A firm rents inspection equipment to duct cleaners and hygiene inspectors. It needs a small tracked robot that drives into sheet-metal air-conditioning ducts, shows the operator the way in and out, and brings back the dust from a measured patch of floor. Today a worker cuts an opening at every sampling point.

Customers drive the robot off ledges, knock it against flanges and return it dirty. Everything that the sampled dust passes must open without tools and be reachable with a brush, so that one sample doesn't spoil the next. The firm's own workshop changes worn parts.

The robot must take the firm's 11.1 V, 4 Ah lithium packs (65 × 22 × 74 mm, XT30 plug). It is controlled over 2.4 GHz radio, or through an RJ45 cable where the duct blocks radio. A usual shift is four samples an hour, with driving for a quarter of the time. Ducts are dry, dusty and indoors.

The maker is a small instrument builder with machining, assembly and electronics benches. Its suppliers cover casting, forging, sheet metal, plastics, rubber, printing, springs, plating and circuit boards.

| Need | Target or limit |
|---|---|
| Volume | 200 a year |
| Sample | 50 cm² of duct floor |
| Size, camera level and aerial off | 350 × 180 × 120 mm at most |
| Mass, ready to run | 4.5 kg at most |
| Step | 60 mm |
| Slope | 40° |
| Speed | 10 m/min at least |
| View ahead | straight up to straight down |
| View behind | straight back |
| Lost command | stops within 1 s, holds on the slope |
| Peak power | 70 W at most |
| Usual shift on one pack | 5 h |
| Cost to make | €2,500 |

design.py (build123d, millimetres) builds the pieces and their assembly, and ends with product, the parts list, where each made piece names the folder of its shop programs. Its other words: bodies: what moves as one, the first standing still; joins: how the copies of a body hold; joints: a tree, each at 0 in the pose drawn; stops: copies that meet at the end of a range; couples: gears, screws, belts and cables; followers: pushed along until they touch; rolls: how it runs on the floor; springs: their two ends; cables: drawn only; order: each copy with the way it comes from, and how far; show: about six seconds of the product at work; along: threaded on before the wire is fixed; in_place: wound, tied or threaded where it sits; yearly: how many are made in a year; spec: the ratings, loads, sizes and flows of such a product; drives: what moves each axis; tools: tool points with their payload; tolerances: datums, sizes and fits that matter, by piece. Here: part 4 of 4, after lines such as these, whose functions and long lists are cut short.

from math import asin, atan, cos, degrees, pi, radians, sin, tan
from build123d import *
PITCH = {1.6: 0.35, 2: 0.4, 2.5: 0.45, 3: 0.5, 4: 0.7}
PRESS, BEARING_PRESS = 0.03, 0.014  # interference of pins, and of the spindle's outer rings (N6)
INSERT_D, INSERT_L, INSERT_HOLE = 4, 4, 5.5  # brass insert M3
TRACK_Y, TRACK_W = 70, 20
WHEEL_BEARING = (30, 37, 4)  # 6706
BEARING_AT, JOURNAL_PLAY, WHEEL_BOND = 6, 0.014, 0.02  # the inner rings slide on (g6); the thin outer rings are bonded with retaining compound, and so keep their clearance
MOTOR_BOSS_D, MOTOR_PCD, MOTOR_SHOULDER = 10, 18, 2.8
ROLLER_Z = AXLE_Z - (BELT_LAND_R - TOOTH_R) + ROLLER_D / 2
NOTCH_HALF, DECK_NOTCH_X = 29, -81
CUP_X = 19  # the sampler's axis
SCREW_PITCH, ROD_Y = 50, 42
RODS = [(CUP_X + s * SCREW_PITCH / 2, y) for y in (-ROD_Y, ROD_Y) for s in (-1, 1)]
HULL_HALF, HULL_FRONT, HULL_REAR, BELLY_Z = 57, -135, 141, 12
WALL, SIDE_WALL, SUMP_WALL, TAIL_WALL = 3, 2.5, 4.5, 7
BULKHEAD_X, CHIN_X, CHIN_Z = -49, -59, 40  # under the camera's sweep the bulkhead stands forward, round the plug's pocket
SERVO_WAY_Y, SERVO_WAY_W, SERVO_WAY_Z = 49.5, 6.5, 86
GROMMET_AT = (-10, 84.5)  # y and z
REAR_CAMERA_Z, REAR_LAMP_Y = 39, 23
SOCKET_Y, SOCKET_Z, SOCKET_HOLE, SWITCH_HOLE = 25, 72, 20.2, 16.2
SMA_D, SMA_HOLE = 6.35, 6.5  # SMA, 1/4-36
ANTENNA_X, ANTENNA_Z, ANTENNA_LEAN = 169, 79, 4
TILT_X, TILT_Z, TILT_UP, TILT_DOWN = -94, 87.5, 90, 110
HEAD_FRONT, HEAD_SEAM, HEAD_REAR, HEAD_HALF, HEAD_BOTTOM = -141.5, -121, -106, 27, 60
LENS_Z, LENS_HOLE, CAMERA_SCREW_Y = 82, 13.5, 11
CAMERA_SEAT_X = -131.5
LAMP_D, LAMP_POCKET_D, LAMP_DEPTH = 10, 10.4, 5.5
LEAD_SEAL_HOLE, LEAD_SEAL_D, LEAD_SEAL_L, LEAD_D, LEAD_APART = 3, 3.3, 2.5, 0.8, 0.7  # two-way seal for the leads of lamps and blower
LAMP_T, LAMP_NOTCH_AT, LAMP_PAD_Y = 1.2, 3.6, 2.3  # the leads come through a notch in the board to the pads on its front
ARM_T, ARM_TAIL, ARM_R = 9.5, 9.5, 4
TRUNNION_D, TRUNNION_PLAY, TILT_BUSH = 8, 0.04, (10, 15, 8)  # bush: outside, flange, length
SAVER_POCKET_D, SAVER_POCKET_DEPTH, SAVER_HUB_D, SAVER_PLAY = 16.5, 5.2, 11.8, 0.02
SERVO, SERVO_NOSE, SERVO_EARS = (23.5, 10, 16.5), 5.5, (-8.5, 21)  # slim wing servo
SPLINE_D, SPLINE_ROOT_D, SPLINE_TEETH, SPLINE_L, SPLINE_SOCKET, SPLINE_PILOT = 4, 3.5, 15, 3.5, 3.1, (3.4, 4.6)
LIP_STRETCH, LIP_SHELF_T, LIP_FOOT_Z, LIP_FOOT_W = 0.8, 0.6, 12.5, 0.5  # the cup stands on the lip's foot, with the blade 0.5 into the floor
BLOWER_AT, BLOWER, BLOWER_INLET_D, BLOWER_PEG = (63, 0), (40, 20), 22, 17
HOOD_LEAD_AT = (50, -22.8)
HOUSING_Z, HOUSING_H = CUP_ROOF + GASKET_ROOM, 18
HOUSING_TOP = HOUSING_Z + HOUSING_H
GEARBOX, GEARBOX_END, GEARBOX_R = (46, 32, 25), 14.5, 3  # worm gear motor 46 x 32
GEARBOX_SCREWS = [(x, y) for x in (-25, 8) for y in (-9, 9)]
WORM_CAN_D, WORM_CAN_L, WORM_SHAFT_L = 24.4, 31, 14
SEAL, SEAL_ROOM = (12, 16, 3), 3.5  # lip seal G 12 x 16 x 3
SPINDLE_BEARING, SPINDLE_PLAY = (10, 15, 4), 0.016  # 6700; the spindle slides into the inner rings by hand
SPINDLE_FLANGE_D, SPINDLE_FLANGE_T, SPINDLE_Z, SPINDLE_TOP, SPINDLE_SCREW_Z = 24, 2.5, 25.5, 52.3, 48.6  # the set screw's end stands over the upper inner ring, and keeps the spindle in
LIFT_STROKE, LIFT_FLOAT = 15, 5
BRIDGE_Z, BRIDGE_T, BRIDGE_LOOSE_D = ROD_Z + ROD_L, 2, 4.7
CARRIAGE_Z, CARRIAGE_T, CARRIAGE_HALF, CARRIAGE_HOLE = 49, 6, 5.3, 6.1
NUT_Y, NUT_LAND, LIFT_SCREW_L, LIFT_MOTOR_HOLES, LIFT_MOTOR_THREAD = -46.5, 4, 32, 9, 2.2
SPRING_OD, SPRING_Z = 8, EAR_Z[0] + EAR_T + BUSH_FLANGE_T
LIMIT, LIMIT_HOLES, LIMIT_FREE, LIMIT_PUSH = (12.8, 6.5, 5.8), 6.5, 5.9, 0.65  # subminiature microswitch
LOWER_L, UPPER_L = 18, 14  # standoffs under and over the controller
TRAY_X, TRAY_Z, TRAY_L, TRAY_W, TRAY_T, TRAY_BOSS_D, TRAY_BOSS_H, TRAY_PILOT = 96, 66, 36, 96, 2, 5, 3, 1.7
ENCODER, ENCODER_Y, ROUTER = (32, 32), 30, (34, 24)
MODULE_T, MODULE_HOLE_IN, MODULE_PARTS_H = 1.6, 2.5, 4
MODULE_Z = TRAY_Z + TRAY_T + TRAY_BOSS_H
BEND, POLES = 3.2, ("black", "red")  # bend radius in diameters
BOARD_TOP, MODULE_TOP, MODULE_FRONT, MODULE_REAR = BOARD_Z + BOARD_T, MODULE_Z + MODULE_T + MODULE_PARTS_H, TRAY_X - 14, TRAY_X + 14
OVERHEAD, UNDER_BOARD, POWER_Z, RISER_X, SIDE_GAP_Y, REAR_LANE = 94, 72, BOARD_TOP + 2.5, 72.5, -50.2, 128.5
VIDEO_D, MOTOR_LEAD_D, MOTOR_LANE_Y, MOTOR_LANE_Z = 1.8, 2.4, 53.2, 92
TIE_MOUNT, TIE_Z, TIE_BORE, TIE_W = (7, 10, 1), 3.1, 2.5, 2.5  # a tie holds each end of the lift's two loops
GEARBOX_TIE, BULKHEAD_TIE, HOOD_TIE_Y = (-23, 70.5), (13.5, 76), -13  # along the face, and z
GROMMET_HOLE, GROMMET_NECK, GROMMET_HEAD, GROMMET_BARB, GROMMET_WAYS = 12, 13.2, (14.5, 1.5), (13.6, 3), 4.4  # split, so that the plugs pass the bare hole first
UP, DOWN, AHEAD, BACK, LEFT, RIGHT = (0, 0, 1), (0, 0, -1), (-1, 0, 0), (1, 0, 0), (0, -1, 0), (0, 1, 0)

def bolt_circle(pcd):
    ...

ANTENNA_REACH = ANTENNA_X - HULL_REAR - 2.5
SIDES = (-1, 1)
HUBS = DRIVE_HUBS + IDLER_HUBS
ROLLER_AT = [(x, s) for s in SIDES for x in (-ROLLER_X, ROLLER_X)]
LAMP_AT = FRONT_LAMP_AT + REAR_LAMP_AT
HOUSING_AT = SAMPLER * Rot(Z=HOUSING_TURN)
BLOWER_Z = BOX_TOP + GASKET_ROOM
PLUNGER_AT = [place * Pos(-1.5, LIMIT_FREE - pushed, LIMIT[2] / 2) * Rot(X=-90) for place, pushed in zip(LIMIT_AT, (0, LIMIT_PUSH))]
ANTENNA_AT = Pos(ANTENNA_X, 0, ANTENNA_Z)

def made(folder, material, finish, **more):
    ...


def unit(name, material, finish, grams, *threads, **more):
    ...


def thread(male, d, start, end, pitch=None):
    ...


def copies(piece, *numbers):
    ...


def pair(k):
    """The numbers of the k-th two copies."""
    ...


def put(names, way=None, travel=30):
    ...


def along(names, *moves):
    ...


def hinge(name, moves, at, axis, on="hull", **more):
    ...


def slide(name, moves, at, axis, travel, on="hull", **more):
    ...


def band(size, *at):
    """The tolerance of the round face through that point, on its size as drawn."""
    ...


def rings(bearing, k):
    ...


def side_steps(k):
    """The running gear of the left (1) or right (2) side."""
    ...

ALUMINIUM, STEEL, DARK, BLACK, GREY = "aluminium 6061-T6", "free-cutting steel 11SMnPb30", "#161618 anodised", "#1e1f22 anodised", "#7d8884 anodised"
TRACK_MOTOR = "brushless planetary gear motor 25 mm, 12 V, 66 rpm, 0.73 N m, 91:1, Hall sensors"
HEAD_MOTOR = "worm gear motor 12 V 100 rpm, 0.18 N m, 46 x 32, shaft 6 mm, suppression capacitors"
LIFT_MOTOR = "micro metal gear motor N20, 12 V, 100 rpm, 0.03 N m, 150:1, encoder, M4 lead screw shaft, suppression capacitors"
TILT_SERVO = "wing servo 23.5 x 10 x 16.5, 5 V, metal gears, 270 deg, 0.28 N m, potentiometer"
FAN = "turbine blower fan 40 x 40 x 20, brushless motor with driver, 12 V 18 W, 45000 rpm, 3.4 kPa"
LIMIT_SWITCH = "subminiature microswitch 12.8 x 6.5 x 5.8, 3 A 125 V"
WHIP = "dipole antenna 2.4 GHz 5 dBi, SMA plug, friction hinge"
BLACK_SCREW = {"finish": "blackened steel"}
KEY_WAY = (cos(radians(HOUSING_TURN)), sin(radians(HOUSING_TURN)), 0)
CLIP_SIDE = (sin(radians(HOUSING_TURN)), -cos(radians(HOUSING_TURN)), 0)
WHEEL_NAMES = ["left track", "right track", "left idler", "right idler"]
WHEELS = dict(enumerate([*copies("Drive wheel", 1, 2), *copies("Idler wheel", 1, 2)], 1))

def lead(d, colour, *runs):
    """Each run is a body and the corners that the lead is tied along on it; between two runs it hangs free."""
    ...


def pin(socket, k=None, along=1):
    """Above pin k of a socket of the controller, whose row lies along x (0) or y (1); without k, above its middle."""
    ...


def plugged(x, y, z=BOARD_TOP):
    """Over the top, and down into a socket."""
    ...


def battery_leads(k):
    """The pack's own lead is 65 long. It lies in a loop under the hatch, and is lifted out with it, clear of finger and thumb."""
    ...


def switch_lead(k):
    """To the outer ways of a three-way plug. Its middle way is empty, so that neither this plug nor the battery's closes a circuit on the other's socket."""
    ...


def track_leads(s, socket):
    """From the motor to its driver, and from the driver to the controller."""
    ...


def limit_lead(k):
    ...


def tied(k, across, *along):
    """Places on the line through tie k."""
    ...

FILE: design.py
def head_motor_lead(k):
    """Along the can to the gearbox's tie. From there 60 mm hang in a U to the bulkhead's tie, which is 38 away with the sampler raised and 43 at full stroke."""
    (x, y), across, tag_x, tag_y, over = pin("head motor", 1 - k), 0.6 * SIDES[k], GEARBOX_END - GEARBOX[0] - WORM_CAN_L - 3, 8 * SIDES[k], 76 + 1.3 * k
    on_can = [(tag_x, tag_y, HOUSING_TOP + GEARBOX[2] / 2 + 1.4), (tag_x, tag_y, over), *k * [(tag_x, -tag_y, over)], (GEARBOX_TIE[0] - 12, -GEARBOX[1] / 2 - TIE_Z, over)]
    return lead(1.2, POLES[k], ("sampler", *[(HOUSING_AT * Pos(at)).position for at in on_can], *tied(0, across, over - GEARBOX_TIE[1], -TIE_W / 2)),
                ("hull", *tied(1, -across, -TIE_W / 2, OVERHEAD - BULKHEAD_TIE[1]), *plugged(x, y)))


def blower_lead(k):
    """Through the cover's seal to its tie. From there 48 mm lie in a J to the bridge's tie, which is 26 away with the sampler raised and 30 at full stroke."""
    (x, y), across, (hole_x, hole_y), inside = pin("blower", 1 - k, 0), LEAD_APART * SIDES[k], (CUP_X + HOOD_LEAD_AT[0], HOOD_LEAD_AT[1]), BLOWER_Z + BLOWER[1] - 4.5
    return lead(LEAD_D, POLES[k], ("sampler", (hole_x + across, BLOWER_AT[1] - BLOWER[0] / 2, inside), (hole_x + across, hole_y, inside), *tied(2, across, hole_y - HOOD_TIE_Y, TIE_W / 2)),
                ("hull", *tied(3, -across, TIE_W / 2, -8), (x, -26, 77), (x, SIDE_GAP_Y, 77), (x, SIDE_GAP_Y, OVERHEAD), *plugged(x, y)))


def through_the_hinge(dy, dz):
    """The ends of the free loop between the two grommets, which grip the leads; its sag is the slack for 200 degrees."""
    y, z = GROMMET_AT[0] + dy, GROMMET_AT[1] + dz
    return [(HEAD_REAR - 9, y, z), (HEAD_REAR + 8 + dz, y, z), (HEAD_REAR + 8 + dz, y, 74 + dz)], [(BULKHEAD_X - 5, y, z), (BULKHEAD_X + 9, y, z)]


def from_lamp(k, side, depth):
    """From the pad on that side of lamp k, through its notch and seal, to so far behind the wall's face."""
    return [(LAMP_AT[k] * Pos(LAMP_NOTCH_AT, side * y, z)).position for y, z in ((LAMP_PAD_Y - 0.5, LAMP_T + 1.2 - LAMP_DEPTH), (LEAD_APART, LAMP_T - 0.4 - LAMP_DEPTH), (LEAD_APART, -depth))]


LAMP_FEED_SIDES = (-1, 1, 1, -1)  # the front lamps' pads that lie toward the lens


def front_lamp_lead(k):
    (x, row), (out, into) = pin("front lamps", k), through_the_hinge(GROMMET_WAYS / 2 * SIDES[k // 2], GROMMET_WAYS / 2 * SIDES[k % 2])
    return lead(LEAD_D, POLES[k % 2], ("camera", *from_lamp(k, LAMP_FEED_SIDES[k], HEAD_SEAM - HEAD_FRONT), *out), ("hull", *into, (x - 7, row, OVERHEAD), *plugged(x, row)))


def front_lamp_link(k):
    low, high = (from_lamp(n, -LAMP_FEED_SIDES[n], 15) for n in (2 * k, 2 * k + 1))
    return lead(LEAD_D, "white", ("camera", *low, *high[::-1]))


def rear_lamp_lead(k):
    (x, y), lane, start = pin("rear lamps", k), (117, 34 + 2 * k), from_lamp(4 + k, -SIDES[k], HULL_REAR - REAR_LANE)
    return lead(LEAD_D, POLES[1 - k], ("hull", *start, (REAR_LANE, start[-1].Y, 54), (*lane, 54), (*lane, 81), (85, y, OVERHEAD - 1), *plugged(x, y)))


def rear_lamp_link():
    left, right = (from_lamp(4 + k, SIDES[k], HULL_REAR - REAR_LANE) for k in (0, 1))
    return lead(LEAD_D, "white", ("hull", *left, *[(REAR_LANE, end[-1].Y, REAR_CAMERA_Z - 12) for end in (left, right)], *right[::-1]))


def video_leads():
    out, into = through_the_hinge(0, 0)
    front = lead(VIDEO_D, "black", ("camera", (CAMERA_SEAT_X + 7.6, -5, LENS_Z), (-120.5, -5, LENS_Z), *out), ("hull", *into, (-24, 0, OVERHEAD), (40, 30, OVERHEAD), *plugged(MODULE_FRONT, ENCODER_Y + 3, MODULE_TOP)))
    x, z = HULL_REAR - TAIL_WALL - 6.8, MODULE_TOP - MODULE_PARTS_H / 2
    rear = lead(VIDEO_D, "black", ("hull", (x, 0, REAR_CAMERA_Z + 8), (x, 0, 57), (118, -35, 57), (118, -35, z), (TRAY_X + ENCODER[0] / 2 - 0.5, -35, z)))
    return [front, rear]


# Rails
#   Pack, 11.1 V (9 to 12.6), 6 A at peak, since the tracks stand while the blower runs (5.55 A on a fresh pack, with the lamps dimmed): protection board, XT30 pair, 18 AWG leads, J1 (two ways), 10 A fuse, J2 (three ways), main switch, which cuts all drives.
#   5 V, 2 A: step-down converter U4, for servo, radio, video encoders and cameras.  3.3 V, 0.1 A: regulator U5, for the processor and the lift's encoder.
# Loads and inputs
#   Track motors, 12 V, each limited to 1.9 A by its driver: an 8-core lead for windings and Hall sensors; a 6-way ribbon from J3 or J4 for supply, two inputs and two tacho lines.
#   Lift motor, 0.2 A, limited to 0.65: bridge U2; 6-way ribbon for winding and encoder, J5.  Limit switches: inputs with pull-ups, two wires each, J6.
#   Head motor, 0.9 A, limited to 1.35: bridge U3; two wires with a loop for the lift, J7.  Blower, 1.5 A: low-side switch Q1; two wires with a loop, J8.
#   Tilt servo, 5 V, 0.8 A, with its potentiometer: timer output; 3-way ribbon, J9.
#   Front lamps, two strings of two, 1.5 A: drivers U6 and U7; four wires through the tilt hinge, J10.  Rear lamps, one string: driver U8, J11.
#     Each has a current loop of its own (zero-drift amplifier U9, U10 or U11 on a 220 milliohm shunt), which holds 0.14 to 1.5 A within 6%, and two strings within 7% of each other.
#     The lamps work at 8%, or 0.4 W each; the head sheds their full power for three minutes.
#   Radio, 5 V and serial line: J12. It feeds each video encoder (5 V, Ethernet), and these their camera. RJ45 and antenna socket end on the radio.
# Run time
#   Only the camera, encoder and lamps that face the way of travel are awake: with radio and processor 5.2 W, or 5.9 at the pack.
#   Driving for a quarter of the time adds 1.65 W, and a sample of 30 s each quarter of an hour 0.8: 8.35 W, or 5.3 hours from 44 Wh.
CABLES = [
    *battery_leads(0), *battery_leads(1), switch_lead(0), switch_lead(1),
    *track_leads(-1, "left driver"), *track_leads(1, "right driver"),
    lead(1.2, "grey", ("hull", (CUP_X, NUT_Y + 5, 88.5), (CUP_X, NUT_Y + 10, 88.5), (CUP_X, NUT_Y + 10, OVERHEAD + 2), (*pin("lift motor"), OVERHEAD + 2), (*pin("lift motor"), BOARD_TOP))),
    lead(1.2, "orange", ("hull", (TILT_X - SERVO_NOSE + SERVO[0], SERVO_WAY_Y, 88.5), (BULKHEAD_X + 7, SERVO_WAY_Y, 88.5), (-34, pin("servo")[1], OVERHEAD), *plugged(*pin("servo")))),
    *[make(k) for make in (limit_lead, front_lamp_lead) for k in range(4)],
    *[make(k) for make in (head_motor_lead, blower_lead, front_lamp_link, rear_lamp_lead) for k in range(2)],
    rear_lamp_link(), *video_leads(),
    lead(1.8, "grey", ("hull", *plugged(MODULE_FRONT, 0, MODULE_TOP)[::-1], *plugged(*pin("modules")))),
    *[lead(1.8, "blue", ("hull", (MODULE_FRONT, s * 4.5, MODULE_TOP), (MODULE_FRONT, s * 4.5, 83), (MODULE_FRONT, s * (ENCODER_Y - 4), 83), (MODULE_FRONT, s * (ENCODER_Y - 4), MODULE_TOP))) for s in SIDES],
    lead(1.5, "blue", ("hull", (HULL_REAR - 20, SOCKET_Y, 79), (MODULE_REAR + 2, SOCKET_Y, 79), (MODULE_REAR, 4, 83), (MODULE_REAR, 4, MODULE_TOP))),
    lead(1.2, "black", ("hull", (HULL_REAR - WALL - 7, 0, ANTENNA_Z), (TRAY_X + 10, 0, ANTENNA_Z), (TRAY_X + 10, 0, MODULE_Z + MODULE_T))),
]


product = {
    "name": "Tracked duct sampling robot",
    "yearly": 200,
    "pieces": {
        "Hull": made("hull", ALUMINIUM, DARK),
        "Deck": made("deck", ALUMINIUM, GREY),
        "Deck gasket": made("deck_gasket", "foam", "black foam"),
        "Side cover": made("side_cover", "aluminium 5052-H32", DARK),
        "Track frame": made("track_frame", "PC-ABS", "black plastic"),
        "Track": made("track", "rubber NR", "#c8402f rubber"),
        "Drive wheel": made("drive_wheel", STEEL, "#1e1f22 zinc steel"),
        "Idler wheel": made("idler_wheel", ALUMINIUM, BLACK),
        "Wheel cap": made("wheel_cap", ALUMINIUM, BLACK),
        "Motor sleeve": made("motor_sleeve", STEEL, "zinc steel"),
        "Coupling": made("coupling", "steel C45", "zinc steel"),
        "Idler axle": made("idler_axle", "aluminium 7075-T6", "aluminium"),
        "Roller": made("roller", "acetal (POM)", "black plastic"),
        "Camera head": made("camera_head", ALUMINIUM, GREY),
        "Camera arm": made("camera_arm", ALUMINIUM, GREY),
        "Trunnion": made("trunnion", "stainless steel 303", "stainless steel"),
        "Saver spring": made("saver_spring", "stainless spring steel 301", "stainless steel", flexible=True),
        "Tilt block": made("tilt_block", ALUMINIUM, DARK),
        "Block seal": made("block_seal", "foam", "black foam"),
        "Lamp window": made("lamp_window", "PC", "clear"),
        "Sampler body": made("sampler_body", "resin", "white plastic"),
        "Cup lip": made("cup_lip", "silicone", "grey rubber"),
        "Blower gasket": made("blower_gasket", "foam", "black foam"),
        "Blower cover": made("blower_cover", "resin", "white plastic"),
        "Clamp seal": made("clamp_seal", "rubber NBR", "black rubber"),
        "Belly wiper": made("belly_wiper", "felt", "grey felt"),
        "Bag connector": made("bag_connector", "resin", "white plastic"),
        "Connector seal": made("connector_seal", "foam", "black foam"),
        "Bag lid": made("bag_lid", "stainless steel 430", "stainless steel"),
        "Lid seal": made("lid_seal", "foam", "black foam"),
        "Housing gasket": made("housing_gasket", "foam", "black foam"),
        "Spindle housing": made("spindle_housing", ALUMINIUM, "aluminium"),
        "Spindle": made("spindle", "stainless steel 430", "stainless steel"),
        "Rotary clamp": made("rotary_clamp", ALUMINIUM, "aluminium"),
        "Blade": made("blade", "rubber NBR", "black rubber"),
        "Scraper clip": made("scraper_clip", "stainless steel 304", "stainless steel"),
        "Guide rod": made("guide_rod", "stainless steel 303", "stainless steel"),
        "Seal spring": made("seal_spring", "stainless steel 304", "stainless steel"),
        "Balance spring": made("balance_spring", "stainless steel 304", "stainless steel"),
        "Carriage": made("carriage", "brass C360", "brass"),
        "Bridge": made("bridge", "aluminium 5052-H32", "aluminium"),
        "Switch plate": made("switch_plate", "stainless steel 304", "stainless steel"),
        "Controller board": made("controller_board", "FR4", "green plastic"),
        "Module tray": made("module_tray", "PA12", "black plastic"),
        "Socket holder": made("socket_holder", "PA12", "black plastic"),
        "Battery pad": made("battery_pad", "foam", "black foam"),
        "Battery hatch": made("battery_hatch", "aluminium 5052-H32", DARK),
        "Track cord": unit("polyester belt cord 0.8 mm, nine turns, dipped to bond to rubber", "polyester", "#c8402f plastic", 4),
        "Track motor": unit(TRACK_MOTOR, "steel", "steel", 92, *[thread(False, 3, (x, y, 0), (x, y, -6)) for x, y in bolt_circle(MOTOR_PCD)]),
        "Track motor shaft": unit(TRACK_MOTOR, "steel C45", "steel", 3.5),
        "Motor driver": unit("brushless motor driver module 28 x 13, 12 V 3 A, Hall commutation, current limit", "FR4", "green plastic", 3),
        "Head motor": unit(HEAD_MOTOR, "zinc alloy", "zinc steel", 147, *[thread(False, 3, (x, y, 0), (x, y, 5)) for x, y in GEARBOX_SCREWS]),
        "Head motor shaft": unit(HEAD_MOTOR, "steel", "steel", 8),
        "Lift motor": unit(LIFT_MOTOR, "steel", "zinc steel", 10.5, *[thread(False, 1.6, (s * LIFT_MOTOR_HOLES / 2, 0, 0), (s * LIFT_MOTOR_HOLES / 2, 0, LIFT_MOTOR_THREAD)) for s in SIDES]),
        "Lift screw": unit(LIFT_MOTOR, "stainless steel 303", "stainless steel", 3.5, thread(True, 4, (0, 0, -3), (0, 0, -LIFT_SCREW_L))),
        "Tilt servo": unit(TILT_SERVO, "aluminium", "black plastic", 10),
        "Tilt servo output": unit(TILT_SERVO, "steel", "steel", 0.7, thread(False, 2, (0, 0, SPLINE_L), (0, 0, SPLINE_L - 5))),
        "Blower": unit(FAN, "PBT-GF30", "black plastic", 36),
        "Blower wheel": unit(FAN, "PBT-GF30", "black plastic", 4),
        "Limit switch": unit(LIMIT_SWITCH, "PBT", "black plastic", 0.5),
        "Limit switch plunger": unit(LIMIT_SWITCH, "PBT", "red plastic", 0.01),
        "Camera": unit("camera module 3 MP CMOS, M12 lens 150 deg, 5 V 0.8 W", "glass and plastic", "black plastic", 8),
        "LED lamp": unit("white power LED 5 W 3.2 V on notched 10 mm aluminium-core board", "aluminium", "white plastic", 0.4),
        "Video encoder": unit("H.265 video encoder module 32 x 32, 5 V 1 W", "FR4", "green plastic", 7),
        "Radio module": unit("Wi-Fi and Ethernet router module 34 x 24, 5 V 1.5 W, coaxial lead to an outside antenna", "FR4", "blue plastic", 6),
        "Battery": unit("lithium battery pack 3S 21700, 11.1 V 4 Ah, with protection board and thermistor", "lithium cells", "blue plastic", 220),
        "Battery socket": unit("XT30 connector pair, 15 A", "PA6", "yellow plastic", 1),
        "Battery plug": unit("XT30 connector pair, 15 A", "PA6", "yellow plastic", 1),
        "Data socket": unit("RJ45 panel socket M20 x 1", "PA6", "black plastic", 12, thread(True, 20, (0, 0, -1), (0, 0, -12), 1)),
        "Data socket nut": unit("panel nut M20 x 1, 24 across flats", "PA6", "black plastic", 1, thread(False, 20, (0, 0, 0), (0, 0, 4), 1)),
        "Main switch": unit("latching push switch 16 mm, 10 A 24 V", "stainless steel", "stainless steel", 14, thread(True, 16, (0, 0, -1), (0, 0, -12), 1)),
        "Switch nut": unit("panel nut M16 x 1, 19 across flats", "brass", "nickel", 2.8, thread(False, 16, (0, 0, 0), (0, 0, 3), 1)),
        "Antenna socket": unit("SMA bulkhead jack with coaxial lead", "brass", "brass", 3, thread(True, SMA_D, (0, 0, 1), (0, 0, 11), 0.706)),
        "Antenna socket nut": unit("panel nut 1/4-36, 8 across flats", "brass", "brass", 0.4, thread(False, SMA_D, (0, 0, 0), (0, 0, 2), 0.706)),
        "Antenna base": unit(WHIP, "brass and plastic", "black plastic", 5, thread(False, SMA_D, (0, 0, -ANTENNA_REACH), (0, 0, 6 - ANTENNA_REACH), 0.706)),
        "Antenna": unit(WHIP, "TPE", "black plastic", 14),
        "Dust bag": unit("non-woven dust sampling bag 46 x 20 x 18 with elastic neck", "fabric", "white fabric", 0.4),
        **{f"{name} bearing {ring} ring": unit(bearing, "bearing steel 100Cr6", "steel", grams / 2) for name, bearing, grams in (
            ("Wheel", "sealed ball bearing 6706-2RS, 30 x 37 x 4", 7.4), ("Spindle", "sealed ball bearing 6700-2RS, 10 x 15 x 4", 1.9)) for ring in ("inner", "outer")},
        "Retaining ring": unit("spiral retaining ring for a 30 shaft, light series", "stainless spring steel 301", "stainless steel", 1.1, flexible=True),
        "Spindle seal": unit("shaft lip seal G 12 x 16 x 3", "rubber NBR", "black rubber", 0.6),
        "Guide bush": unit("flanged plain bush 6 x 8 x 6, flange 12, plastic", "filled pa6 with solid lubricant", "dark grey plastic", 0.28),
        "Tilt bush": unit("flanged plain bush 8 x 10 x 8, flange 15, plastic", "filled pa6 with solid lubricant", "dark grey plastic", 0.47),
        "Lead seal": unit("silicone wire seal for a 3 mm hole, two ways of 0.8 mm", "silicone", "grey rubber", 0.02),
        "Lift motor washer": unit("plain washer for M1.6, 1.7 x 4 x 0.3", "stainless steel", "stainless steel", 0.02),
        "Column shim": unit("shim ring 3 x 6 x 0.5, steel, DIN 988", "steel", "steel", 0.08),
        "Tie mount": unit("self-adhesive cable tie mount 10 x 7, with a 2.5 mm tie", "PA6", "black plastic", 0.12),
        "Grommet": unit("split sealing grommet for a 12 mm hole, five ways, 3 mm panel", "silicone", "black rubber", 1),
        "Thumb screw": unit("knurled thumb screw M3 x 10, low, head 12 x 2.5", "stainless steel 303", "stainless steel", 2.6, thread(True, 3, (0, 0, 0), (0, 0, -10))),
        **{f"{name} standoff": unit(f"male-female hexagon standoff M3 x {length} + 6, 5.5 across flats, aluminium", "aluminium", "aluminium", round(0.07 * length, 2),
                                    thread(True, 3, (0, 0, -0.75), (0, 0, -6)), thread(False, 3, (0, 0, length), (0, 0, length - 6))) for name, length in (("Lower", LOWER_L), ("Upper", UPPER_L))},
        "Insert": unit("knurled brass insert M3 x 4, for bonding", "brass", "brass", 0.2, thread(False, 3, (0, 0, INSERT_L), (0, 0, 0))),
        "Cap O-ring": {"bought": "ORING 56x1.5"},
        "Magnet": {"bought": "MAGNET 6x3"},
        "Drive pin": {"bought": "ISO2338 4x10"},
        "Roller pin": {"bought": "ISO2338 6x24"},
        "Clamp pin": {"bought": "ISO2338 3x6"},
        "Trunnion pin": {"bought": "ISO2338 2x4"},
        "Arm pin": {"bought": "ISO2338 2x6"},
        "Trunnion clip": {"bought": "DIN6799 6"},
        # Medium thread lock goes on all screws of the running gear, the lift, the spline and the sampling head.
        "Deck screw": {"bought": "ISO10642 M3x8", "finish": "stainless steel"},
        "Cheek screw": {"bought": "ISO10642 M3x10", "finish": "stainless steel"},
        **{name: {"bought": "ISO10642 M3x8"} for name in ("Sleeve screw", "Track motor screw", "Rod screw")},
        "Frame screw": {"bought": "ISO10642 M3x25"},
        "Head motor screw": {"bought": "ISO4762 M3x10"},
        **{name: {"bought": "ISO4762 M2x8"} for name in ("Camera screw", "Servo screw", "Clip screw")},
        "Limit switch screw": {"bought": "ISO4762 M2x10"},
        "Idler lock bolt": {"bought": "ISO4762 M4x12"},
        "Tension screw": {"bought": "ISO4762 M3x25", **BLACK_SCREW},
        "Tail screw": {"bought": "ISO4762 M3x8", **BLACK_SCREW},
        "Camera head screw": {"bought": "ISO4762 M2.5x16", **BLACK_SCREW},
        "Tilt block screw": {"bought": "ISO4762 M3x16"},
        **{name: {"bought": "ISO4762 M3x8"} for name in ("Blower cover screw", "Housing screw")},
        "Tray screw": {"bought": "TAPPING 2.9x9.5", **BLACK_SCREW},
        "Lift motor screw": {"bought": "ISO4762 M1.6x4"},
        "Spline screw": {"bought": "ISO7045 M2x20"},
        "Spindle set screw": {"bought": "ISO4026 M3x3"},
        "Module screw": {"bought": "TAPPING 2.2x6.5"},
    },

    "bodies": {
        "hull": ["Hull-1"],
        **{f"{name} wheel": [WHEELS[k], f"Wheel cap-{k}", f"Cap O-ring-{k}", *copies("Wheel bearing outer ring", *pair(k)), *([f"Coupling-{k}", f"Track motor shaft-{k}", *copies("Drive pin", *pair(k))] if k <= 2 else [])]
           for k, name in enumerate(WHEEL_NAMES, 1)},
        **{f"roller {k}": [f"Roller-{k}"] for k in range(1, 5)},
        "camera": ["Camera head-1", "Camera arm-1", "Camera-1", "Grommet-2", "Trunnion-1", "Saver spring-1", "Trunnion pin-1", "Arm pin-1", "Trunnion clip-1", "Spline screw-1", "Tilt servo output-1",
                   *copies("Camera head screw", 1, 2, 3), *copies("Camera screw", 1, 2), *copies("LED lamp", 1, 2, 3, 4), *copies("Lamp window", 1, 2, 3, 4), *copies("Lead seal", 1, 2, 3, 4)],
        "lift screw": ["Lift screw-1"],
        "carriage": ["Carriage-1"],
        "sampler": ["Sampler body-1", "Cup lip-1", "Blower gasket-1", "Blower-1", "Blower cover-1", "Bag connector-1", "Connector seal-1", "Dust bag-1", "Bag lid-1", "Lid seal-1", "Housing gasket-1",
                    "Spindle housing-1", "Spindle seal-1", "Head motor-1", "Lead seal-7", *copies("Insert", *range(1, 7)), *copies("Magnet", 1, 2, 3, 4), *copies("Housing screw", 1, 2), *copies("Spindle bearing outer ring", 1, 2), *copies("Seal spring", 1, 2),
                    *copies("Balance spring", 1, 2), *copies("Guide bush", *range(1, 7)), *copies("Tie mount", 1, 3), *copies("Blower cover screw", 1, 2, 3, 4), *copies("Head motor screw", 1, 2, 3, 4)],
        "sampling head": ["Spindle-1", "Spindle set screw-1", "Head motor shaft-1", "Rotary clamp-1", "Clamp seal-1", "Blade-1", "Scraper clip-1", *copies("Magnet", 5, 6, 7, 8), "Clamp pin-1",
                          *copies("Clip screw", 1, 2), *copies("Spindle bearing inner ring", 1, 2)],
        "blower wheel": ["Blower wheel-1"],
        "lower plunger": ["Limit switch plunger-1"],
        "upper plunger": ["Limit switch plunger-2"],
        "antenna": ["Antenna-1"],
    },
    "joins": [
        *[[f"Track-{k}", f"Track cord-{k}", "overmould"] for k in (1, 2)],
        *[[f"Cap O-ring-{k}", seat, "press"] for k, wheel in WHEELS.items() for seat in (f"Wheel cap-{k}", wheel)],  # squeezed by a sixth, in the wheel's detent
        *[[f"Wheel bearing outer ring-{n}", wheel, "glue"] for k, wheel in WHEELS.items() for n in pair(k)],
        *[[f"Drive pin-{n}", WHEELS[k], "press"] for k in (1, 2) for n in pair(k)],
        *[[f"Roller pin-{k}", "Hull-1", "press"] for k in range(1, 5)],
        *[[f"Side cover-{k}", f"Track frame-{k}", "glue"] for k in (1, 2)],
        *[[f"{piece}-{k}", "Camera head-1" if k <= 4 else "Hull-1", "glue"] for piece in ("LED lamp", "Lamp window") for k in range(1, 7)],
        ["Trunnion pin-1", "Trunnion-1", "press"],
        ["Arm pin-1", "Camera arm-1", "press"],
        *[["Saver spring-1", piece, "clamp"] for piece in ("Trunnion pin-1", "Arm pin-1")],
        ["Deck gasket-1", "Deck-1", "glue"],
        *[[f"Block seal-{k}", "Tilt block-1", "glue"] for k in (1, 2)],
        *[[f"Tie mount-{k}", piece, "glue"] for k, piece in enumerate(("Head motor-1", "Hull-1", "Blower cover-1", "Bridge-1"), 1)],
        ["Tilt bush-1", "Tilt block-1", "press"],
        *[[f"Lead seal-{k}", wall, "press"] for k, wall in enumerate(4 * ["Camera head-1"] + 2 * ["Hull-1"] + ["Blower cover-1"], 1)],
        *[[f"Spindle bearing outer ring-{k}", "Spindle housing-1", "press"] for k in (1, 2)],
        ["Spindle seal-1", "Spindle housing-1", "press"],
        ["Cup lip-1", "Sampler body-1", "press"],  # stretched over the rim's barb
        *[[piece, "Sampler body-1", "glue"] for piece in (*copies("Insert", *range(1, 7)), *copies("Guide bush", 1, 2, 3, 4), "Lid seal-1")],
        ["Clamp seal-1", "Rotary clamp-1", "glue"],
        *[[f"Magnet-{k}", "Sampler body-1" if k <= 4 else "Rotary clamp-1", "glue"] for k in range(1, 9)],
        *[[f"Magnet-{k}", "Bag lid-1" if k <= 4 else "Spindle-1", "magnet"] for k in range(1, 9)],
        ["Clamp pin-1", "Rotary clamp-1", "press"],
        ["Connector seal-1", "Bag connector-1", "glue"],
        ["Dust bag-1", "Bag connector-1", "clamp"],  # by its elastic neck
        ["Grommet-1", "Hull-1", "press"],
        ["Grommet-2", "Camera arm-1", "press"],
        *[[piece, "Hull-1", "glue"] for piece in ("Battery pad-1", "Belly wiper-1", "Socket holder-1", *copies("Motor driver", 1, 2))],
        ["Battery socket-1", "Socket holder-1", "glue"],  # potted; the epoxy also beds the cups and leads in their ways
    ],
    "joints": [
        *[hinge(name, f"{name} wheel", place.position, LEFT) for name, place in zip(WHEEL_NAMES, HUBS)],
        *[hinge(f"roller {k}", f"roller {k}", (x, s * TRACK_Y, ROLLER_Z), LEFT) for k, (x, s) in enumerate(ROLLER_AT, 1)],
        hinge("camera tilt", "camera", (TILT_X, NOTCH_HALF, TILT_Z), RIGHT, range=[-TILT_DOWN, TILT_UP]),
        slide("lift", "carriage", (CUP_X, -ROD_Y, CARRIAGE_Z), DOWN, (0, LIFT_STROKE)),
        hinge("lift screw", "lift screw", (CUP_X, NUT_Y, BRIDGE_Z), UP),
        slide("cup float", "sampler", (CUP_X, -ROD_Y, CARRIAGE_Z), UP, (0, LIFT_FLOAT), "carriage", after={"lift": LIFT_STROKE}),
        hinge("sampling head", "sampling head", (CUP_X, 0, HOUSING_TOP), UP, "sampler"),
        hinge("blower", "blower wheel", (CUP_X + BLOWER_AT[0], BLOWER_AT[1], BLOWER_Z), UP, "sampler"),
        slide("lower limit", "lower plunger", PLUNGER_AT[0].position, DOWN, (0, 0.7)),
        slide("upper limit", "upper plunger", PLUNGER_AT[1].position, UP, (-LIMIT_PUSH, 0.7 - LIMIT_PUSH)),
        hinge("antenna fold", "antenna", ANTENNA_AT.position, RIGHT, range=[-ANTENNA_LEAN, 90 - ANTENNA_LEAN], holds_by=["Antenna base-1", "Antenna-1"]),
    ],
    "stops": [
        # The limit switches end the carriage's travel. What meets here is the sampler, which rides on the carriage's springs
        {"joint": "lift", "at": 0, "between": ["Sampler body-1", "Bridge-1"]},
        {"joint": "lift", "at": LIFT_STROKE, "between": ["Sampler body-1", "Hull-1"]},
        {"joint": "cup float", "at": 0, "between": ["Guide bush-3", "Carriage-1"]},
        {"joint": "cup float", "at": LIFT_FLOAT, "between": ["Sampler body-1", "Carriage-1"]},
    ],
    "couples": [
        *[{"follows": WHEEL_NAMES[k + 1], "drive": WHEEL_NAMES[k - 1], "between": [WHEELS[k + 2], WHEELS[k]], "belt": f"Track-{k}"} for k in (1, 2)],
        *[{"follows": f"roller {n}", "drive": WHEEL_NAMES[k - 1], "between": [f"Roller-{n}", WHEELS[k]], "belt": f"Track-{k}"} for k in (1, 2) for n in pair(k)],
        {"follows": "lift screw", "drive": "lift", "ratio": 360 / PITCH[4], "between": ["Lift screw-1", "Carriage-1"]},  # the screw drives the carriage, and locks itself
    ],
    "followers": [{"joint": f"{name} limit", "between": [f"Limit switch plunger-{k}", "Carriage-1"], "toward": -1} for k, name in enumerate(("lower", "upper"), 1)],
    "springs": [{"copy": f"{name} spring-{k}", "from": ["sampler", [x, y, SPRING_Z]], "to": [body, [x, y, top]]}
                for name, rods, body, top in (("Seal", RODS[:2], "carriage", CARRIAGE_Z), ("Balance", RODS[2:], "hull", BRIDGE_Z)) for k, (x, y) in enumerate(rods, 1)],
    "rolls": {"along": list(AHEAD), "wheels": [[name, WHEELS[k]] for k, name in enumerate(WHEEL_NAMES, 1)]},
    "drives": [
        *[{"joint": WHEEL_NAMES[k - 1], "by": [f"Track motor-{k}", f"Track motor shaft-{k}"], "rated": 0.73, "peak": 1.64, "speed": 366} for k in (1, 2)],
        {"joint": "camera tilt", "by": ["Tilt servo-1", "Tilt servo output-1"], "rated": 0.09, "peak": 0.28, "speed": 60},
        {"joint": "lift", "by": ["Lift motor-1", "Lift screw-1"], "rated": 60, "peak": 180, "speed": 1.2},
        {"joint": "sampling head", "by": ["Head motor-1", "Head motor shaft-1"], "rated": 0.18, "peak": 0.5, "speed": 600},
        {"joint": "blower", "by": ["Blower-1", "Blower wheel-1"], "rated": 0.0027, "peak": 0.005, "speed": 270000},
    ],
    "tools": [{"on": "Blade-1", "at": [CUP_X, 0, BELLY_Z], "payload_kg": 0.0005}],
    "tolerances": {  # so that these fits keep their grip, or their play, all through a lot
        "Trunnion": band("h7", (TRUNNION_D - SAVER_PLAY) / 2, 0, (SAVER_POCKET_DEPTH + ARM_T) / 2),
        "Camera arm": band("H7", TILT_X + TRUNNION_D / 2, HEAD_HALF - (ARM_T - SAVER_POCKET_DEPTH) / 2, TILT_Z),
        **{wheel: band("JS6", (WHEEL_BEARING[1] + WHEEL_BOND) / 2, 0, BEARING_AT + WHEEL_BEARING[2]) for wheel in ("Drive wheel", "Idler wheel")},
        **{axle: band("js6", (WHEEL_BEARING[0] - JOURNAL_PLAY) / 2, 0, BEARING_AT + WHEEL_BEARING[2]) for axle in ("Motor sleeve", "Idler axle")},
        "Spindle": band("js6", (SPINDLE_BEARING[0] - SPINDLE_PLAY) / 2, 0, HOUSING_Z + SEAL_ROOM + SPINDLE_BEARING[2] - SPINDLE_Z),
        "Spindle housing": band("JS6", (SPINDLE_BEARING[1] - BEARING_PRESS) / 2, 0, SEAL_ROOM + SPINDLE_BEARING[2]),
    },
    "cables": CABLES,
    "order": [
        put("Hull-1"),
        put("Grommet-1", AHEAD, 10),
        put(copies("Lead seal", 5, 6), AHEAD, 10), put("Camera-2", AHEAD), put(copies("Camera screw", 3, 4), AHEAD, 15), put(copies("LED lamp", 5, 6), BACK, 10), put(copies("Lamp window", 5, 6), BACK, 10),
        put(["Data socket-1", "Main switch-1"], BACK), put(["Data socket nut-1", "Switch nut-1", "Antenna socket-1"], AHEAD, 25), put("Antenna socket nut-1", BACK, 15),
        {"group": "socket", "steps": [put("Socket holder-1"), put("Battery socket-1", DOWN, 15)]}, put("@socket", DOWN, 45), put("Battery pad-1", DOWN, 90),
        put("Belly wiper-1", UP, 90), along("Motor driver-1", (0, 2, 0), (0, 0, 50)), along("Motor driver-2", (0, -2, 0), (0, 0, 50)),
        *side_steps(1), *side_steps(2),
        {"group": "head drive", "steps": [put("Spindle housing-1"), put(rings("Spindle", 2), DOWN, 15), put(rings("Spindle", 1), DOWN, 15), put("Spindle seal-1", DOWN, 10),
                                          put(["Head motor-1", "Head motor shaft-1"], UP, 20), put(copies("Head motor screw", 1, 2, 3, 4), DOWN)]},
        {"group": "lift", "steps": [put("Bridge-1"), put(copies("Switch plate", 1, 2), AHEAD, 10), put("Carriage-1", AHEAD, 15), put(["Lift motor-1", "Lift screw-1"], UP, 40),  # run to thread itself in
                                    put(copies("Lift motor washer", 1, 2), DOWN, 4), put(copies("Lift motor screw", 1, 2), DOWN, 25),
                                    *[put([f"Limit switch-{k}", f"Limit switch plunger-{k}"], BACK, 15) for k in (1, 2)], put(copies("Limit switch screw", 1, 2, 3, 4), BACK, 15)]},
        {"group": "sampler", "steps": [
            put("Sampler body-1"), put(copies("Insert", *range(1, 7)), UP, 10), put(copies("Magnet", 1, 2, 3, 4), DOWN, 10), put("Lid seal-1", DOWN, 15),
            along(copies("Guide bush", 1, 2), (0, 0, 6), (0, -20, 0)), along(copies("Guide bush", 3, 4), (0, 0, -6), (0, -20, 0)), put(copies("Guide bush", 5, 6), UP, 10),
            put("@lift", LEFT, 110), put(copies("Seal spring", 1, 2), LEFT, 20), put(copies("Balance spring", 1, 2), RIGHT, 20), put(copies("Guide rod", 1, 2, 3, 4), DOWN, 55), put(copies("Lower standoff", 1, 2, 3, 4), UP, 10),
            put("Housing gasket-1", UP, 40), put("@head drive", UP, 40), put(copies("Housing screw", 1, 2), UP, 50), put("Spindle-1", DOWN, 40), put("Spindle set screw-1", KEY_WAY, 15),
            put("Blower gasket-1", UP), put(["Blower-1", "Blower wheel-1"], UP), put("Blower cover-1", UP), put("Lead seal-7", UP, 10), put(copies("Blower cover screw", 1, 2, 3, 4), UP),
            along("Tie mount-1", [2 * v for v in CLIP_SIDE], (0, 0, 25)), put(copies("Tie mount", 3, 4), UP, 25)]},
        put("@sampler", UP, 90), put(copies("Rod screw", 1, 2, 3, 4), DOWN, 15), put("Cup lip-1", DOWN, 10), along("Tie mount-2", (2, 0, 0), (0, 0, 30)),
        {"group": "trunnion", "steps": [put("Trunnion-1"), put("Trunnion pin-1", LEFT, 10), {"put": ["Saver spring-1"], "in_place": "opened"}]},
        {"group": "camera head", "steps": [
            put("Camera head-1"), put(copies("Lead seal", 1, 2, 3, 4), BACK, 15), put(copies("LED lamp", 1, 2, 3, 4), AHEAD, 10), put(copies("Lamp window", 1, 2, 3, 4), AHEAD, 10), put("Camera-1", BACK), put(copies("Camera screw", 1, 2), BACK, 20),
            put("Camera arm-1", BACK, 15), put("Grommet-2", BACK, 10), put(copies("Camera head screw", 1, 2, 3), BACK),
            put("Arm pin-1", RIGHT, 10), put("@trunnion", LEFT, 25), put("Trunnion clip-1", BACK, 20)]},
        {"group": "camera", "steps": [
            put("Tilt block-1"), put("Block seal-1", AHEAD, 10), put("Block seal-2", BACK, 10), put("Tilt bush-1", LEFT, 10), put(["Tilt servo-1", "Tilt servo output-1"], RIGHT, 10), put(copies("Servo screw", 1, 2), RIGHT, 20),
            put("@camera head", LEFT, 15), put("Spline screw-1", LEFT, 25)]},
        put("@camera", UP, 45), put(copies("Tilt block screw", 1, 2), UP, 25),
        put("Module tray-1", UP, 50), put(copies("Tray screw", 1, 2), BACK, 15), put([*copies("Video encoder", 1, 2), "Radio module-1"], UP), put(copies("Module screw", *range(1, 7)), UP),
        put("Controller board-1", UP), put(copies("Column shim", 1, 2, 3, 4), UP, 20), put(copies("Upper standoff", 1, 2, 3, 4), UP, 20),
        {"group": "deck", "steps": [put("Deck-1"), put("Deck gasket-1", DOWN, 20)]},
        put("@deck", UP, 25), put([*copies("Deck screw", 1, 2, 3, 4), *copies("Cheek screw", 1, 2)], UP, 15), put(copies("Tail screw", 1, 2), BACK, 15),
        put(["Antenna base-1", "Antenna-1"], BACK, 15),
        {"group": "bag", "steps": [put("Bag connector-1"), put("Connector seal-1", AHEAD, 10), put("Dust bag-1", BACK, 15)]},
        put("@bag", DOWN, 30), put("Bag lid-1", DOWN, 15),
        {"group": "scraper", "steps": [put("Rotary clamp-1"), put([*copies("Magnet", 5, 6, 7, 8), "Clamp pin-1", "Clamp seal-1"], UP, 10), put("Blade-1", CLIP_SIDE, 30), put("Scraper clip-1", CLIP_SIDE, 30),
                                       put(copies("Clip screw", 1, 2), CLIP_SIDE, 30)]},
        put("@scraper", DOWN, 25),
        put("Battery-1", DOWN, 80), put("Battery plug-1", DOWN, 35), put("Battery hatch-1", DOWN, 10), put(copies("Thumb screw", 1, 2), DOWN, 15),
    ],
    "show": [
        {"move": {"roll": 160, "camera tilt": 60}, "seconds": 1.5},
        {"light": True, "move": {"camera tilt": -100}, "seconds": 1.2},
        {"move": {"lift": LIFT_STROKE, "cup float": LIFT_STROKE - LIP_FOOT_Z}, "seconds": 1},
        {"move": {"sampling head": 720, "blower": 3600}, "seconds": 1.5, "steady": True},
        {"move": {"lift": 0, "cup float": 0, "camera tilt": 0}, "seconds": 1},
        {"move": {"roll": 0}, "seconds": 1},
    ],
    "spec": {"size": [None, 160, None], "grams": 4000, "volts": 11.1, "watts": 70, "run_hours": 5},
}
